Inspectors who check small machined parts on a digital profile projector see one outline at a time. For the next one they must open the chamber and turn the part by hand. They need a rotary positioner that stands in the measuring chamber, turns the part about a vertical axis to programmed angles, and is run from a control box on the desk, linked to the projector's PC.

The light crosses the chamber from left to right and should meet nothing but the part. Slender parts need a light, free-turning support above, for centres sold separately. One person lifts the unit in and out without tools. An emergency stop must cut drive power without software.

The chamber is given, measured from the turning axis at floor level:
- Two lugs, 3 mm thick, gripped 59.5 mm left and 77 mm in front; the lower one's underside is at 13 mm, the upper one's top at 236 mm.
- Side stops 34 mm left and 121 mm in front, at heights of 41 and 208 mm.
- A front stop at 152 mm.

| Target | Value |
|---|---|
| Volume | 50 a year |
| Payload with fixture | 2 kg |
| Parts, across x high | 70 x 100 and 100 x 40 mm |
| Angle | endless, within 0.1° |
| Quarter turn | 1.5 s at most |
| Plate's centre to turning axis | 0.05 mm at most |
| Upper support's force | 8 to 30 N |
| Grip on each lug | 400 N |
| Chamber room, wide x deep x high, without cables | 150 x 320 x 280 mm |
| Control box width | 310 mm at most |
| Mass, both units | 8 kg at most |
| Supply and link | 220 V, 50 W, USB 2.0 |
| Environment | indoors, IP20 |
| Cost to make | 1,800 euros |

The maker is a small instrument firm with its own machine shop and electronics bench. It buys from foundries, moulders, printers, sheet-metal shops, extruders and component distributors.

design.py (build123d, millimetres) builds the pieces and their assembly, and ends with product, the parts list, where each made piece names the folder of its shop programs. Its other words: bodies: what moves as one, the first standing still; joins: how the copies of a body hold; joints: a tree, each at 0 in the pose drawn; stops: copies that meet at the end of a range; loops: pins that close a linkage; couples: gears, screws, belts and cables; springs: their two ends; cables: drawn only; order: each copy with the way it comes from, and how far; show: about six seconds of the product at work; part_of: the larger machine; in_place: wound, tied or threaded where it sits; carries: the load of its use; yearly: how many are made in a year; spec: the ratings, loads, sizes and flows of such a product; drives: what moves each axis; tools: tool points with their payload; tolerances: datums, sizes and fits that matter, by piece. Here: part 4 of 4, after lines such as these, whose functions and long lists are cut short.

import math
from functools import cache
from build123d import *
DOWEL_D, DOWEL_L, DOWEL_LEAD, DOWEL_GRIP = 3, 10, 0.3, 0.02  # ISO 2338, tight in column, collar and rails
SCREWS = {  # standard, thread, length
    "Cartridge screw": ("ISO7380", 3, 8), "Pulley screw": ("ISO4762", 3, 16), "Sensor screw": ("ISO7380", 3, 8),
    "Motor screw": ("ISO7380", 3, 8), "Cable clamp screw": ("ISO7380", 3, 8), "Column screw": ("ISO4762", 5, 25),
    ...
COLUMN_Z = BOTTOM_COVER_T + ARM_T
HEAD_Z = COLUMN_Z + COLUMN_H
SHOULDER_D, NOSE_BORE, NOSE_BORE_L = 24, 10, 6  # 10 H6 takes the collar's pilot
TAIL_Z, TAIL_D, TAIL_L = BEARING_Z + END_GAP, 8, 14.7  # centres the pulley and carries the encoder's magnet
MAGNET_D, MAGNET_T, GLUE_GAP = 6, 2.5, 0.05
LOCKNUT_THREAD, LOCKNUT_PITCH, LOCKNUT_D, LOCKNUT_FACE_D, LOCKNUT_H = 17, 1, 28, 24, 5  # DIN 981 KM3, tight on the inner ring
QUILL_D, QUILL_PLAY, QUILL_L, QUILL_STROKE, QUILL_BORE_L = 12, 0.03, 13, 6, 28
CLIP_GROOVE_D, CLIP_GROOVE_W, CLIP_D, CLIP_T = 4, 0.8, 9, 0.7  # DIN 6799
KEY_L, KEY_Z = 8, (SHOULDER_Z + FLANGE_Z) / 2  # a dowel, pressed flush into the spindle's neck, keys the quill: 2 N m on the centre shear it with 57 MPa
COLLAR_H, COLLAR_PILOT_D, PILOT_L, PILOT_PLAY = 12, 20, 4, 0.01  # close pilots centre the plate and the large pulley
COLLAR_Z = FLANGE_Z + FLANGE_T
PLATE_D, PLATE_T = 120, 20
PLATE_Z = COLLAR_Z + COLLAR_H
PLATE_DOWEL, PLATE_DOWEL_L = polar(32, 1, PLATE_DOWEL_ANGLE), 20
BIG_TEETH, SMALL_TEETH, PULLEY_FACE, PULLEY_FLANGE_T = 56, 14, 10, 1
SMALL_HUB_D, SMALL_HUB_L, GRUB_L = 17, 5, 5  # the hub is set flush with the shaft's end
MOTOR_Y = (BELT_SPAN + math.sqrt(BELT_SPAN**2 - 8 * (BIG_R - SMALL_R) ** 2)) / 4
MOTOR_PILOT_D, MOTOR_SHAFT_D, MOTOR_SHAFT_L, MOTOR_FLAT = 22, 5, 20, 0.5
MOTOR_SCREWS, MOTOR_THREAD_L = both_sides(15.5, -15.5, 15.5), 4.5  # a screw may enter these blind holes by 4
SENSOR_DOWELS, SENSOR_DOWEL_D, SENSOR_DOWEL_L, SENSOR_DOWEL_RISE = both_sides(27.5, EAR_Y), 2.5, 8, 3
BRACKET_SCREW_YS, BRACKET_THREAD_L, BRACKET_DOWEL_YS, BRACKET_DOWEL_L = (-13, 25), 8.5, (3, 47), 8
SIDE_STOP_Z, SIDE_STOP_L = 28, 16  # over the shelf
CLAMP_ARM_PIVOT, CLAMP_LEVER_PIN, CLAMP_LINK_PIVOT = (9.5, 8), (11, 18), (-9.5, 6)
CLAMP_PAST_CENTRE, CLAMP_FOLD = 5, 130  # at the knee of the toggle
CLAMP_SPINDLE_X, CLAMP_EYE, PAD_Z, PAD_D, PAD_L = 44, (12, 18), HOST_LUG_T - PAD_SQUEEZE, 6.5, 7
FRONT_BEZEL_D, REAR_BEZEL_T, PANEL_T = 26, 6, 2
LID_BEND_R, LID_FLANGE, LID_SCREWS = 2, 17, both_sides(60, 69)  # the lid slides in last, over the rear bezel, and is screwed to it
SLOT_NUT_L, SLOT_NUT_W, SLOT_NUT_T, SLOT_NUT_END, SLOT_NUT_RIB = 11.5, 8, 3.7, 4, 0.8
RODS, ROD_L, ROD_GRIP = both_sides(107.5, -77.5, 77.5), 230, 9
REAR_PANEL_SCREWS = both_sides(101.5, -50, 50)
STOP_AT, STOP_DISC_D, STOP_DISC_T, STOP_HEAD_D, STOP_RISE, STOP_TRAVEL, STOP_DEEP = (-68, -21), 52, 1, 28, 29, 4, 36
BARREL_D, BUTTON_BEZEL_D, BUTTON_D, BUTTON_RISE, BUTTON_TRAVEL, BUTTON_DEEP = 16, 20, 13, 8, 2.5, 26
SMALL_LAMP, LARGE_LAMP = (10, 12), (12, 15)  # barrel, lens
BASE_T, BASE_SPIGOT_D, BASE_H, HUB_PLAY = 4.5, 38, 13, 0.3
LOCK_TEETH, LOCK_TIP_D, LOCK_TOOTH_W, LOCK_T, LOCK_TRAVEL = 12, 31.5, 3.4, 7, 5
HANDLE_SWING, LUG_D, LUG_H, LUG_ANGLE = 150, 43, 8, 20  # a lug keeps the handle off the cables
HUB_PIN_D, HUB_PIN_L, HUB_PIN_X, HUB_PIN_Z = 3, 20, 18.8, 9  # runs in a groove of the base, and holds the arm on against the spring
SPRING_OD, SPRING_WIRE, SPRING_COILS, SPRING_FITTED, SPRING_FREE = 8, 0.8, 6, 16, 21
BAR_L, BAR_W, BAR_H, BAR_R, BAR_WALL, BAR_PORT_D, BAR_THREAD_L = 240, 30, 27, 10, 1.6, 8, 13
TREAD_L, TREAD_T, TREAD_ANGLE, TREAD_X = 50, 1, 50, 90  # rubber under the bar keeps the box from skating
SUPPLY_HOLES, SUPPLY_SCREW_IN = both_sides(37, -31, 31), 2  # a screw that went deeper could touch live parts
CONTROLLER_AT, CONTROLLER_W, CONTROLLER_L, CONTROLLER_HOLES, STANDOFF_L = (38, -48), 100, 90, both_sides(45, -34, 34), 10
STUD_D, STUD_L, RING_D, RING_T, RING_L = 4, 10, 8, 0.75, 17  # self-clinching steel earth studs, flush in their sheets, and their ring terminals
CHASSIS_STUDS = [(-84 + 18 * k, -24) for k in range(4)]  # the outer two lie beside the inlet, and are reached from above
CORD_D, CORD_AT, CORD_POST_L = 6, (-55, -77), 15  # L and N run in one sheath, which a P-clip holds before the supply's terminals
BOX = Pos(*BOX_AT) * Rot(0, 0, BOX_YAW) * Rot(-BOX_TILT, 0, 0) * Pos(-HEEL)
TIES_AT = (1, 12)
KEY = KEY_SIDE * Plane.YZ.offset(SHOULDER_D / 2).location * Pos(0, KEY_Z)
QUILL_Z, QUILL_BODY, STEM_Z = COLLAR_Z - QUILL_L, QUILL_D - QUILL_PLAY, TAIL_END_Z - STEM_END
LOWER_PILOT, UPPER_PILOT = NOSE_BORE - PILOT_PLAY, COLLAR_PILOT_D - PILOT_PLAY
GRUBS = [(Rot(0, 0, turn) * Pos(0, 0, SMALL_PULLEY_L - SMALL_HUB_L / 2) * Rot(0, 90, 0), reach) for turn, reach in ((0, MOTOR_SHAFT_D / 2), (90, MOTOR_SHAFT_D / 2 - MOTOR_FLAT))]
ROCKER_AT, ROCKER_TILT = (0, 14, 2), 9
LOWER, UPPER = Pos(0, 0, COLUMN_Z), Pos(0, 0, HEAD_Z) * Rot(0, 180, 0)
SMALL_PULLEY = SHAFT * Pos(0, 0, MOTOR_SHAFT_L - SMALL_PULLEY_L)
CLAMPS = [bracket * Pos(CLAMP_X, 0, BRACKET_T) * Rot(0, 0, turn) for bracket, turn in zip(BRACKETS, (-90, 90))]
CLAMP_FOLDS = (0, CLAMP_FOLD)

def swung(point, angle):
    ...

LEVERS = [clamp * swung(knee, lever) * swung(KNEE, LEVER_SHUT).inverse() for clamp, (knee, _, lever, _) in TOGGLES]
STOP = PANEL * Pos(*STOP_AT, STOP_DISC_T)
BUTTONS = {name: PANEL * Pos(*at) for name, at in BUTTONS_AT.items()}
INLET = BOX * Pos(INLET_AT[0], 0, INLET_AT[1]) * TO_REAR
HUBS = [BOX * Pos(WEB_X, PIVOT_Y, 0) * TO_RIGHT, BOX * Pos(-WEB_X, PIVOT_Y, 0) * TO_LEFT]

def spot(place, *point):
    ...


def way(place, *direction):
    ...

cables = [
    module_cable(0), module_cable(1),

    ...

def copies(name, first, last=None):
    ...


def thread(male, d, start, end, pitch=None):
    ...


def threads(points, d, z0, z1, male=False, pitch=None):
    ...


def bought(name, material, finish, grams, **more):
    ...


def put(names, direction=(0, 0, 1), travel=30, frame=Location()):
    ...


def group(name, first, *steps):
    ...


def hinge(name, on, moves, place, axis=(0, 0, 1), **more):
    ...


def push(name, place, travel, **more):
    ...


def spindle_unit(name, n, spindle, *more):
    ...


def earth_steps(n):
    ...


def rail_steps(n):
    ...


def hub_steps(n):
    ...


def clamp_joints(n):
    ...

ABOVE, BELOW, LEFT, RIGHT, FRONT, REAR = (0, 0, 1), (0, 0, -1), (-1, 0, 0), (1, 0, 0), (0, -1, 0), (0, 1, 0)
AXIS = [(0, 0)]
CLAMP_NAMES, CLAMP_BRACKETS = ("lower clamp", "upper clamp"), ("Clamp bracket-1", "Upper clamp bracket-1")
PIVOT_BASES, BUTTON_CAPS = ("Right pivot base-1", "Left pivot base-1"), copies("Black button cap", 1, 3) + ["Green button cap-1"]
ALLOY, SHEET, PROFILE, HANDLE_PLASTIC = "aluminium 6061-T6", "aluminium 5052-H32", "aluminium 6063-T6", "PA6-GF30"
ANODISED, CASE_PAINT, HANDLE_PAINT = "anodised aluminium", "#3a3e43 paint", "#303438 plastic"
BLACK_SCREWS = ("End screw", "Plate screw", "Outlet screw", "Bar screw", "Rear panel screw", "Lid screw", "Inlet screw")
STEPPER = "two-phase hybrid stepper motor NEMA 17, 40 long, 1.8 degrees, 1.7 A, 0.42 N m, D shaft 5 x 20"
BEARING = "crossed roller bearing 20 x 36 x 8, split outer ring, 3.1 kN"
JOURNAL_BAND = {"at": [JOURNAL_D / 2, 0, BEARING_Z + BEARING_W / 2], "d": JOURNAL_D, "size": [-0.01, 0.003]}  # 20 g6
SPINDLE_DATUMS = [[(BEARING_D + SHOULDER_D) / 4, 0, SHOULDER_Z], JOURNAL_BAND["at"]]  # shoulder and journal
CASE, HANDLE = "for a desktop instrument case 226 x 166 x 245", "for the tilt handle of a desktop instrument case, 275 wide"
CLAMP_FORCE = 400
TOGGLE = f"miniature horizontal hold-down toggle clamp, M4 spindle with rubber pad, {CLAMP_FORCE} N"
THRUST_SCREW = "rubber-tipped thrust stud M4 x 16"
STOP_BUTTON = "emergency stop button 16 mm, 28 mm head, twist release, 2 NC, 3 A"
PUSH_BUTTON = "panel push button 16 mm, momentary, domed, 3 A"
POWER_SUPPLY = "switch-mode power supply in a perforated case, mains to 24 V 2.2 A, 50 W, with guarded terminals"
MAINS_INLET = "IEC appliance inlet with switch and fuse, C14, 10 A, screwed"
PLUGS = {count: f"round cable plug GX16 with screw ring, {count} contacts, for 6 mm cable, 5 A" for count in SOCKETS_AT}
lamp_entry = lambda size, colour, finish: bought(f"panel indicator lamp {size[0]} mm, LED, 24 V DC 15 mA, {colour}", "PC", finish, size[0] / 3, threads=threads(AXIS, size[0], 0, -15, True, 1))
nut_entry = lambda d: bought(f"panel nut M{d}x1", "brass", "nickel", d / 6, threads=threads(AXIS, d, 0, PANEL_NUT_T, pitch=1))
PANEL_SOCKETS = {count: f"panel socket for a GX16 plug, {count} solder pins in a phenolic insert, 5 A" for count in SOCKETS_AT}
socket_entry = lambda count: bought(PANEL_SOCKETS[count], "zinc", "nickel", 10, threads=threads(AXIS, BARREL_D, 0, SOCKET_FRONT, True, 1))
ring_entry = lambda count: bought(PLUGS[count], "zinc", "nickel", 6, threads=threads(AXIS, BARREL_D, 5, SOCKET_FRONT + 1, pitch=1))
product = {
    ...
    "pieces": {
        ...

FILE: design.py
        "Rear bezel": bought(f"die-cast rear frame {CASE}", "aluminium A380", CASE_PAINT, 167, threads=threads(REAR_PANEL_SCREWS + LID_SCREWS, 3, 0, REAR_BEZEL_T)),
        "Right pivot base": bought(f"right toothed base {HANDLE}", HANDLE_PLASTIC, HANDLE_PAINT, 15), "Left pivot base": bought(f"left toothed base {HANDLE}", HANDLE_PLASTIC, HANDLE_PAINT, 15),
        "Lock button": bought(f"locking button {HANDLE}", HANDLE_PLASTIC, HANDLE_PAINT, 11), "Handle arm": bought(f"moulded side arm {HANDLE}", HANDLE_PLASTIC, HANDLE_PAINT, 80),
        "Handle bar": bought(f"grip profile {HANDLE}", PROFILE, CASE_PAINT, 135, threads=[thread(False, 5, (0, 0, end * BAR_L / 2), (0, 0, end * (BAR_L / 2 - BAR_THREAD_L))) for end in (-1, 1)]),
        "Lock spring": bought(f"compression spring {SPRING_OD} x {SPRING_WIRE}, {SPRING_COILS} active coils, free length {SPRING_FREE}", "spring steel", "steel", 0.7),
        "Handle tread": bought(f"self-adhesive rubber strip {TREAD_L} x 9 x {TREAD_T}", "rubber", "black rubber", 0.5),
        **{name: {"bought": f"{standard} M{size}x{length}", "finish": "blackened steel" if name in BLACK_SCREWS else "stainless steel"} for name, (standard, size, length) in SCREWS.items()},
        **{name: {"bought": "ISO4032 M4", "finish": "stainless steel"} for name in ("Side stop nut", "Rod nut", "Earth nut")},
        **{name: {"bought": f"ISO10511 M{size}", "finish": "stainless steel"} for name, size in (("Foot nut", 4), ("Inlet nut", 3), ("Driver nut", 3))},
        "Earth washer": {"bought": "DIN137 M4", "finish": "stainless steel"},
        "Earth seat washer": bought("serrated lock washer DIN 6798 A 4.3, zinc-plated", "spring steel", "zinc steel", 0.2),
        "Earth stud": {"bought": f"STUD M{STUD_D}x{STUD_L}", "finish": "zinc steel"},
        "Handle pin": bought(f"slotted spring pin ISO 8752 {HUB_PIN_D} x {HUB_PIN_L}, heavy duty", "spring steel", "blackened steel", 0.7, flexible=True),
        "Grub screw": {"bought": f"ISO4026 M3x{GRUB_L}"},
        "Column dowel": {"bought": f"ISO2338 {DOWEL_D}x{DOWEL_L}"},
        "Bracket dowel": {"bought": f"ISO2338 {DOWEL_D}x{BRACKET_DOWEL_L}"},
        "Sensor dowel": {"bought": f"ISO2338 {SENSOR_DOWEL_D}x{SENSOR_DOWEL_L}"},
        "Quill key": {"bought": f"ISO2338 {DOWEL_D}x{KEY_L}"},
        "Quill clip": {"bought": f"DIN6799 {CLIP_GROOVE_D}"},
        "Plate dowel": {"bought": f"ISO2338 {DOWEL_D}x{PLATE_DOWEL_L}"},
        "Tie rod": {"bought": f"ROD M4x{ROD_L}"},
        "Slot nut": bought("T-slot nut for profile, slot 5, M4, steel", "steel", "zinc steel", 2.4, threads=threads(AXIS, 4, SLOT_NUT_RIB, -SLOT_NUT_T)),
        "Bearing outer ring": bought(BEARING, "bearing steel", "ground steel", 23.6), "Bearing inner ring": bought(BEARING, "bearing steel", "ground steel", 16.4),
        "Locknut": bought("slotted bearing locknut DIN 981 KM3, M17x1, 28 x 5", "steel", "blackened steel", 13, threads=threads(AXIS, LOCKNUT_THREAD, 0, LOCKNUT_H, pitch=LOCKNUT_PITCH)),
        "Encoder magnet": bought(f"neodymium disc magnet {MAGNET_D} x {MAGNET_T}, magnetised across its diameter", "neodymium", "nickel", 0.5),
        "Motor caps": bought(STEPPER, "die-cast aluminium", "aluminium", 55, threads=threads(MOTOR_SCREWS, 3, 0, -MOTOR_THREAD_L)),
        "Motor stator": bought(STEPPER, "laminated steel", "black paint", 160),
        "Motor rotor": bought(STEPPER, "steel", "ground steel", 65),
        "Motor pulley": bought("timing pulley 3GT, 14 teeth, 9 mm belt, bore 5", "aluminium 6061", "aluminium", 5.5,
                               threads=[thread(False, 3, spot(place, 0, 0, MOTOR_SHAFT_D / 2), spot(place, 0, 0, SMALL_HUB_D / 2)) for place, _ in GRUBS]),
        "Spindle pulley": bought("timing pulley 3GT, 56 teeth, 9 mm belt, one flange, hub 24, bore 8 H7 with three screw holes", "aluminium 6061", "aluminium", 46),
        "Belt": bought("timing belt round-tooth 3 mm, 9 wide, endless, 285 long, 95 teeth", "rubber", "black rubber", 6, flexible=True),
        "Cable sleeve": bought("bend protection sleeve for a 6 mm cable, shank 8, 20 long", "rubber CR", "black rubber", 0.9),
        "Mains clip": bought("nylon P-clip 6 mm, 10 wide, M4, black", "PA6", "black plastic", 0.65, flexible=True),
        "Mains clip post": bought("brass hexagon spacer, 15 long, tapped M4 right through", "brass", "brass", 3.8, threads=threads(AXIS, 4, 0, CORD_POST_L)),
        "Cable tie": bought("cable tie 2.5 x 100, nylon, 80 N", "PA66", "black plastic", 0.3, flexible=True),
        "Clamp base": bought(TOGGLE, "steel", "zinc steel", 12),
        "Clamp lever": bought(TOGGLE, "steel", "zinc steel", 7),
        "Side stop stud": bought(THRUST_SCREW, "steel", "zinc steel", 1.2, threads=threads(AXIS, 4, PAD_L, SIDE_STOP_L, True)), "Side stop pad": bought(THRUST_SCREW, "rubber", "black rubber", 0.2),
        "Clamp grip": bought(TOGGLE, "PVC", "#d8102a plastic", 1.5), "Clamp link": bought(TOGGLE, "steel", "zinc steel", 1.7),
        "Clamp arm": bought(TOGGLE, "steel", "zinc steel", 9.5), "Clamp spindle": bought(TOGGLE, "steel", "zinc steel", 3.4), "Clamp pad": bought(TOGGLE, "rubber", "black rubber", 0.3),
        "Stop disc": bought("yellow legend disc 52 mm for a 16 mm emergency stop", "PVC", "#f2b230 plastic", 2.5),
        "Stop body": bought(STOP_BUTTON, "PA6", "dark grey plastic", 14, threads=threads(AXIS, BARREL_D, 0, -14, True, 1)),
        "Stop head": bought(STOP_BUTTON, "PA6", "#e0141e plastic", 7),
        "Button body": bought(PUSH_BUTTON, "PA6", "black plastic", 7, threads=threads(AXIS, BARREL_D, 0, -14, True, 1)),
        "Black button cap": bought(PUSH_BUTTON, "PA6", "black plastic", 1), "Green button cap": bought(PUSH_BUTTON, "PA6", "#14b48c plastic", 1),
        "Small green lamp": lamp_entry(SMALL_LAMP, "green", "#0f5a30 plastic"), "Small red lamp": lamp_entry(SMALL_LAMP, "red", "#8c1018 plastic"),
        "Large green lamp": lamp_entry(LARGE_LAMP, "green", "#0f5a30 plastic"), "Large red lamp": lamp_entry(LARGE_LAMP, "red", "#8c1018 plastic"),
        "Switch nut": nut_entry(BARREL_D), "Socket nut": nut_entry(BARREL_D), "Small lamp nut": nut_entry(SMALL_LAMP[0]), "Large lamp nut": nut_entry(LARGE_LAMP[0]),
        "Foot": bought("rubber foot 20 x 10 with a moulded-in steel washer, screw hole M4, 9 kg", "rubber", "black rubber", 3.4),
        "Mains inlet": bought(MAINS_INLET, "PA6", "black plastic", 28), "Mains rocker": bought(MAINS_INLET, "PC", "red plastic", 1.5),
        "Motor socket": socket_entry(4), "Sensor socket": socket_entry(3),
        "Motor socket insert": bought(PANEL_SOCKETS[4], "bakelite", "black plastic", 2), "Sensor socket insert": bought(PANEL_SOCKETS[3], "bakelite", "black plastic", 2),
        "Motor plug": bought(PLUGS[4], "zinc", "nickel", 18), "Motor plug ring": ring_entry(4),
        "Sensor plug": bought(PLUGS[3], "zinc", "nickel", 18), "Sensor plug ring": ring_entry(3),
        "Ring terminal": bought("insulated ring terminal for an M4 stud, 8 across, 1.5 mm2", "copper", "tin", 0.6),
        "Power supply": bought(POWER_SUPPLY, "aluminium", "aluminium", 215, threads=threads(SUPPLY_HOLES, 3, 0, SUPPLY_SCREW_IN)),
        "Supply terminals": bought(POWER_SUPPLY, "PA66", "black plastic", 15),
        "Stepper driver": bought("microstepping driver for two phases, 20 to 40 V DC, 2.2 A peak, 86 x 55 x 20", "aluminium", "black paint", 115),
        "Standoff": bought("brass hexagon spacer, 10 long, tapped M3 right through", "brass", "brass", 1.7, threads=threads(AXIS, 3, 0, STANDOFF_L)),
    },
    "bodies": {
        "frame": ["Lower housing-1"],
        "table": ["Spindle-1", "Bearing inner ring-1", "Collar-1", "Plate dowel-1", "Fixture plate-1",
                  *copies("Plate screw", 1, 4), "Encoder magnet-1", "Spindle pulley-1", *copies("Pulley screw", 1, 3)],
        "rotor": ["Motor rotor-1", "Motor pulley-1", *copies("Grub screw", 1, 2)],
        "tailstock": ["Tail spindle-1", "Quill key-1", "Locknut-1", "Bearing inner ring-2"], "quill": ["Quill-1", "Quill clip-1"],
        **{f"{name} lever": [f"Clamp lever-{n + 1}", f"Clamp grip-{n + 1}"] for n, name in enumerate(CLAMP_NAMES)},
        **{f"{name} link": [f"Clamp link-{n + 1}"] for n, name in enumerate(CLAMP_NAMES)},
        **{f"{name} arm": [f"Clamp {part}-{n + 1}" for part in ("arm", "spindle", "pad")] for n, name in enumerate(CLAMP_NAMES)},
        "handle": [*copies("Handle arm", 1, 2), *copies("Handle pin", 1, 2), "Handle bar-1", *copies("Handle tread", 1, 2), *copies("Bar screw", 1, 2)],
        "right lock": ["Lock button-1"], "left lock": ["Lock button-2"],
        "stop": ["Stop head-1"], "mains switch": ["Mains rocker-1"],
        **{name: [cap] for name, cap in zip(BUTTONS, BUTTON_CAPS)},
    },
    "joins": [
        *[[f"Column dowel-{k}", "Column-1", "press"] for k in (1, 2, 3, 4)], ["Plate dowel-1", "Collar-1", "press"],
        *[[dowel, "Lower housing-1", "press"] for dowel in copies("Sensor dowel", 1, 2)], ["Quill key-1", "Tail spindle-1", "press"],
        *[[dowel, f"Rail-{n}", "press"] for n in (1, 2) for dowel in copies("Bracket dowel", 2 * n - 1, 2 * n)],
        ["Encoder magnet-1", "Spindle-1", "glue"],
        *[[f"Handle pin-{n}", f"Handle arm-{n}", "press"] for n in (1, 2)], *[[f"Handle tread-{n}", "Handle bar-1", "glue"] for n in (1, 2)],
        *[[f"Earth stud-{n + 1}", sheet, "press"] for n, sheet in enumerate(["Chassis-1"] * len(CHASSIS_STUDS) + ["Front panel-1", "Rear panel-1", "Case floor-1"])],
    ],
    "joints": [
        hinge("A1", "frame", "table", LOWER),
        hinge("motor", "frame", "rotor", Pos(0, MOTOR_Y, COLUMN_Z)),
        hinge("tailstock", "frame", "tailstock", Pos(0, 0, HEAD_Z)),  # turns with the work once a centre, an accessory, is fitted
        {**push("quill", UPPER * Pos(0, 0, COLLAR_Z), QUILL_STROKE), "on": "tailstock"},
        *clamp_joints(0), *clamp_joints(1),
        push("right lock", HUBS[0], LOCK_TRAVEL), push("left lock", HUBS[1], LOCK_TRAVEL),
        hinge("handle", "frame", "handle", HUBS[0], BELOW, range=[0, HANDLE_SWING], after={"right lock": LOCK_TRAVEL, "left lock": LOCK_TRAVEL}, holds_by=["Lock button-1", "Handle arm-1"]),
        push("stop", STOP, STOP_TRAVEL),  # latches when pressed, and a twist of its head lets go
        *[push(name, place, BUTTON_TRAVEL) for name, place in BUTTONS.items()],
        hinge("mains switch", "frame", "mains switch", INLET * Pos(*ROCKER_AT), REAR, range=[0, 2 * ROCKER_TILT]),
    ],
    "stops": [*[{"joint": name, "at": at - fold, "between": [f"Clamp lever-{n + 1}", f"Clamp link-{n + 1}"]}
                for n, (name, fold) in enumerate(zip(CLAMP_NAMES, CLAMP_FOLDS)) for at in (0, CLAMP_FOLD)],
              *[{"joint": "handle", "at": at, "between": ["Handle arm-1", PIVOT_BASES[0]]} for at in (0, HANDLE_SWING)],
              {"joint": "quill", "at": 0, "between": ["Quill clip-1", "Tail spindle-1"]}, {"joint": "quill", "at": QUILL_STROKE, "between": ["Quill-1", "Tail spindle-1"]}],
    "loops": [{"between": [f"{name} lever", f"{name} arm"], "at": list(spot(lever * swung(CLAMP_LEVER_PIN, 0))), "axis": list(way(lever, *REAR))} for name, lever in zip(CLAMP_NAMES, LEVERS)],
    "couples": [{"follows": "motor", "drive": "A1", "between": ["Motor pulley-1", "Spindle pulley-1"], "belt": "Belt-1", "ratio": BIG_TEETH / SMALL_TEETH}],
    "springs": [*[{"copy": f"Lock spring-{n + 1}", "from": ["frame", list(spot(hub, 0, 0, BASE_T))], "to": [lock, list(spot(hub, 0, 0, BASE_T + SPRING_FITTED))]}
                  for n, (hub, lock) in enumerate(zip(HUBS, ("right lock", "left lock")))],
                {"copy": "Quill spring-1", "from": ["tailstock", list(spot(UPPER, 0, 0, COLLAR_Z - QUILL_BORE_L))], "to": ["quill", list(spot(UPPER, 0, 0, QUILL_Z))]}],
    # Peak: the 0.38 N m that the driver's current gives the motor, through 4 to 1, less losses; the belt then pulls 52 N of the 80 that it bears. Rated: what is left at speed, with a margin.
    "drives": [{"joint": "A1", "by": ["Motor stator-1", "Motor rotor-1"], "rated": 0.6, "peak": 1.4, "speed": 90, "brake": False}],
    "tools": [{"on": "Fixture plate-1", "at": [0, 0, COLUMN_Z + PLATE_Z + PLATE_T], "payload_kg": 2}],
    "carries": [{"on": ["Fixture plate-1"], "newtons": 20}],
    "cables": cables,
    "order": [
        {"put": ["Lower housing-1"]}, put(copies("Sensor dowel", 1, 2), BELOW),
        spindle_unit("table spindle", 1, "Spindle-1", put("Encoder magnet-1", BELOW, 10)), put("@table spindle"), put(copies("Cartridge screw", 1, 8), BELOW),
        group("motor", ["Motor caps-1", "Motor stator-1", "Motor rotor-1"], put("Motor pulley-1", BELOW),
              *[put(f"Grub screw-{k + 1}", ABOVE, 10, SMALL_PULLEY * place) for k, (place, _) in enumerate(GRUBS)]),
        put("@motor"), put(copies("Motor screw", 1, 4), BELOW),
        {"put": ["Belt-1"], "in_place": "wound"},  # endless: it is slipped over the small pulley from below while the motor stands forward
        put("Spindle pulley-1", BELOW), put(copies("Pulley screw", 1, 3), BELOW), put("Encoder board-1", BELOW), put(copies("Sensor screw", 1, 3), BELOW),
        group("outlet", "Cable outlet-1", put(copies("Cable sleeve", 1, 2), LEFT), put("Cable clamp-1", LEFT), put("Cable clamp screw-1", LEFT)),
        group("column", "Column-1", put(copies("Column dowel", 1, 2), BELOW), put(copies("Column dowel", 3, 4)),
              put("Junction board-1", REAR, 50), put(copies("Junction screw", 1, 2), REAR, 50), put("@outlet", RIGHT), put(copies("Outlet screw", 1, 2), RIGHT)),
        put("@column", ABOVE, 60), put(copies("Column screw", 1, 4), BELOW), put("Bottom cover-1", BELOW), put(copies("Bottom cover screw", 1, 6), BELOW),
        group("collar", "Collar-1", put("Plate dowel-1")), put("@collar"), put("Fixture plate-1"), put(copies("Plate screw", 1, 4), ABOVE, 40),
        group("sprung quill", "Tail spindle-1", put("Quill spring-1", BELOW, 35), put("Quill-1", BELOW, 35), put("Quill clip-1", RIGHT, 12), put("Quill key-1", ABOVE, 25, UPPER * KEY)),
        spindle_unit("tailstock spindle", 2, "@sprung quill", put("Locknut-1")),
        group("head", "Head-1", put("@tailstock spindle", BELOW), put(copies("Cartridge screw", 9, 16))),
        put("@head"), put(copies("Column screw", 5, 8)), put("Top cover-1"), put(copies("Top cover screw", 1, 4)),
        put("Column cover-1", REAR), put(copies("Column cover screw", 1, 6), REAR), put("Side plate-1", LEFT), put(copies("Side plate screw", 1, 4), LEFT),
        *rail_steps(1), *rail_steps(2),

        group("front panel", "Front panel-1", put("Earth stud-5", FRONT, 15, BOX), *earth_steps(5), put("Stop disc-1", FRONT, 10, BOX), put(["Stop body-1", "Stop head-1"], FRONT, 50, BOX),
              *[put([f"Button body-{k + 1}", cap], FRONT, 40, BOX) for k, cap in enumerate(BUTTON_CAPS)],
              put([*copies("Small green lamp", 1, 2), "Small red lamp-1", "Large green lamp-1", "Large red lamp-1"], FRONT, 35, BOX),
              put([*copies("Switch nut", 1, 5), *copies("Small lamp nut", 1, 3), *copies("Large lamp nut", 1, 2)], REAR, 50, BOX)),
        group("chassis", "Chassis-1", put(copies("Earth stud", 1, 4), BELOW, 15, BOX), *earth_steps(3),
              put("Mains clip post-1", ABOVE, 15, BOX), put("Mains clip screw-1", BELOW, 15, BOX),
              put(["Power supply-1", "Supply terminals-1"], ABOVE, 30, BOX), put(copies("Supply screw", 1, 4), BELOW, 15, BOX),
              put("Stepper driver-1", ABOVE, 30, BOX), put(copies("Driver screw", 1, 2), ABOVE, 30, BOX), put(copies("Driver nut", 1, 2), BELOW, 15, BOX),
              put(copies("Standoff", 1, 4), ABOVE, 15, BOX), put(copies("Standoff screw", 1, 4), BELOW, 15, BOX),
              put("Controller board-1", ABOVE, 30, BOX), put(copies("Board screw", 1, 4), ABOVE, 15, BOX),
              put("Case side-1", RIGHT, 30, BOX), put("Case side-2", LEFT, 30, BOX), put(copies("Chassis screw", 1, 4), ABOVE, 15, BOX),
              put(copies("Slot nut", 2, 3), REAR, 130, BOX), put(["Slot nut-1", "Slot nut-4"], FRONT, 130, BOX)),
        group("floor", "Case floor-1", put("Earth stud-7", BELOW, 15, BOX), *earth_steps(7),
              put(copies("Foot", 1, 4), BELOW, 15, BOX), put(copies("Foot screw", 1, 4), BELOW, 20, BOX), put(copies("Foot nut", 1, 4), ABOVE, 15, BOX)),
        group("rear panel", "Rear panel-1", put("Earth stud-6", REAR, 15, BOX), *earth_steps(6),
              put(["Mains inlet-1", "Mains rocker-1"], REAR, 40, BOX), put(copies("Inlet screw", 1, 2), REAR, 15, BOX), put(copies("Inlet nut", 1, 2), FRONT, 15, BOX),
              *[put([f"{name} socket-1", f"{name} socket insert-1"], FRONT, 20, BOX) for name in ("Motor", "Sensor")],
              put(copies("Socket nut", 1, 2), REAR, 15, BOX)),
        group("control box", "Front bezel-1", put("@front panel", REAR, 60, BOX), put(copies("Front panel screw", 1, 6), REAR, 30, BOX),
              put(copies("Tie rod", 1, 4), REAR, 20, BOX), put("@chassis", REAR, 240, BOX), put("@floor", REAR, 230, BOX), *earth_steps(2),
              put("Rear bezel-1", REAR, 20, BOX), put(copies("Rod nut", 1, 4), REAR, 15, BOX), put("@rear panel", REAR, 45, BOX), put(copies("Rear panel screw", 1, 4), REAR, 15, BOX),
              # The rear panel's leads are made fast from above, and the lid goes on last; two screws open the box for service.
              *earth_steps(1), *earth_steps(4), put("Mains clip-1", ABOVE, 15, BOX), put("Mains clip screw-2", ABOVE, 15, BOX),
              put("Case lid-1", REAR, 230, BOX), put(copies("Lid screw", 1, 2), REAR, 15, BOX),
              *hub_steps(1), put("Handle bar-1", LEFT, 20, BOX), *hub_steps(2), *[put(f"Bar screw-{n + 1}", ABOVE, 30, hub) for n, hub in enumerate(HUBS)],
              put(copies("Handle tread", 1, 2), BELOW, 10)),
        put("@control box", LEFT, 50),
        put(["Motor plug-1", "Motor plug ring-1"], REAR, 20, BOX), put(["Sensor plug-1", "Sensor plug ring-1"], REAR, 20, BOX),
        {"put": copies("Cable tie", 1, len(TIES_AT)), "in_place": "tied"},
    ],
    # The bearings' journals, and the pilots that centre the plate and the large pulley on A1.
    "tolerances": {
        "Spindle": {"datums": SPINDLE_DATUMS,
                    "features": [{"at": [0, 0, COLLAR_Z - NOSE_BORE_L / 2], "d": NOSE_BORE, "size": "H6"},
                                 {"at": [0, 0, TAIL_Z - TAIL_L / 2], "d": TAIL_D - PILOT_PLAY, "size": "h6"}, JOURNAL_BAND]},
        "Tail spindle": {"datums": SPINDLE_DATUMS, "features": [JOURNAL_BAND]},
        "Collar": {"features": [{"at": [0, 0, -PILOT_L / 2], "d": LOWER_PILOT, "size": "h6"}, {"at": [0, 0, COLLAR_H + PILOT_L / 2], "d": UPPER_PILOT, "size": "h6"}]},
        "Fixture plate": {"features": [{"at": [0, 0, PILOT_L / 2], "d": COLLAR_PILOT_D, "size": "H6"}]},
    },
    "show": [{"move": {"upper clamp": -CLAMP_FOLD}, "seconds": 0.7}, {"move": {"quill": QUILL_STROKE}, "seconds": 0.3}, {"move": {"quill": 0}, "seconds": 0.3},
             {"move": {"start": BUTTON_TRAVEL}, "seconds": 0.2}, {"move": {"start": 0}, "seconds": 0.2},
             *[{"move": {"A1": angle}, "seconds": 1.1} for angle in (90, 180, 270, 360)], {"move": {"upper clamp": 0}, "seconds": 0.7}],
    "spec": {"grams": 6500, "volts": 220, "watts": 50, "ip": 20,
             "loads": [{"on": "Clamp bracket-1", "newtons": CLAMP_FORCE, "way": ABOVE, "at": list(spot(CLAMPS[0], CLAMP_SPINDLE_X, 0, PAD_Z))}]},
}
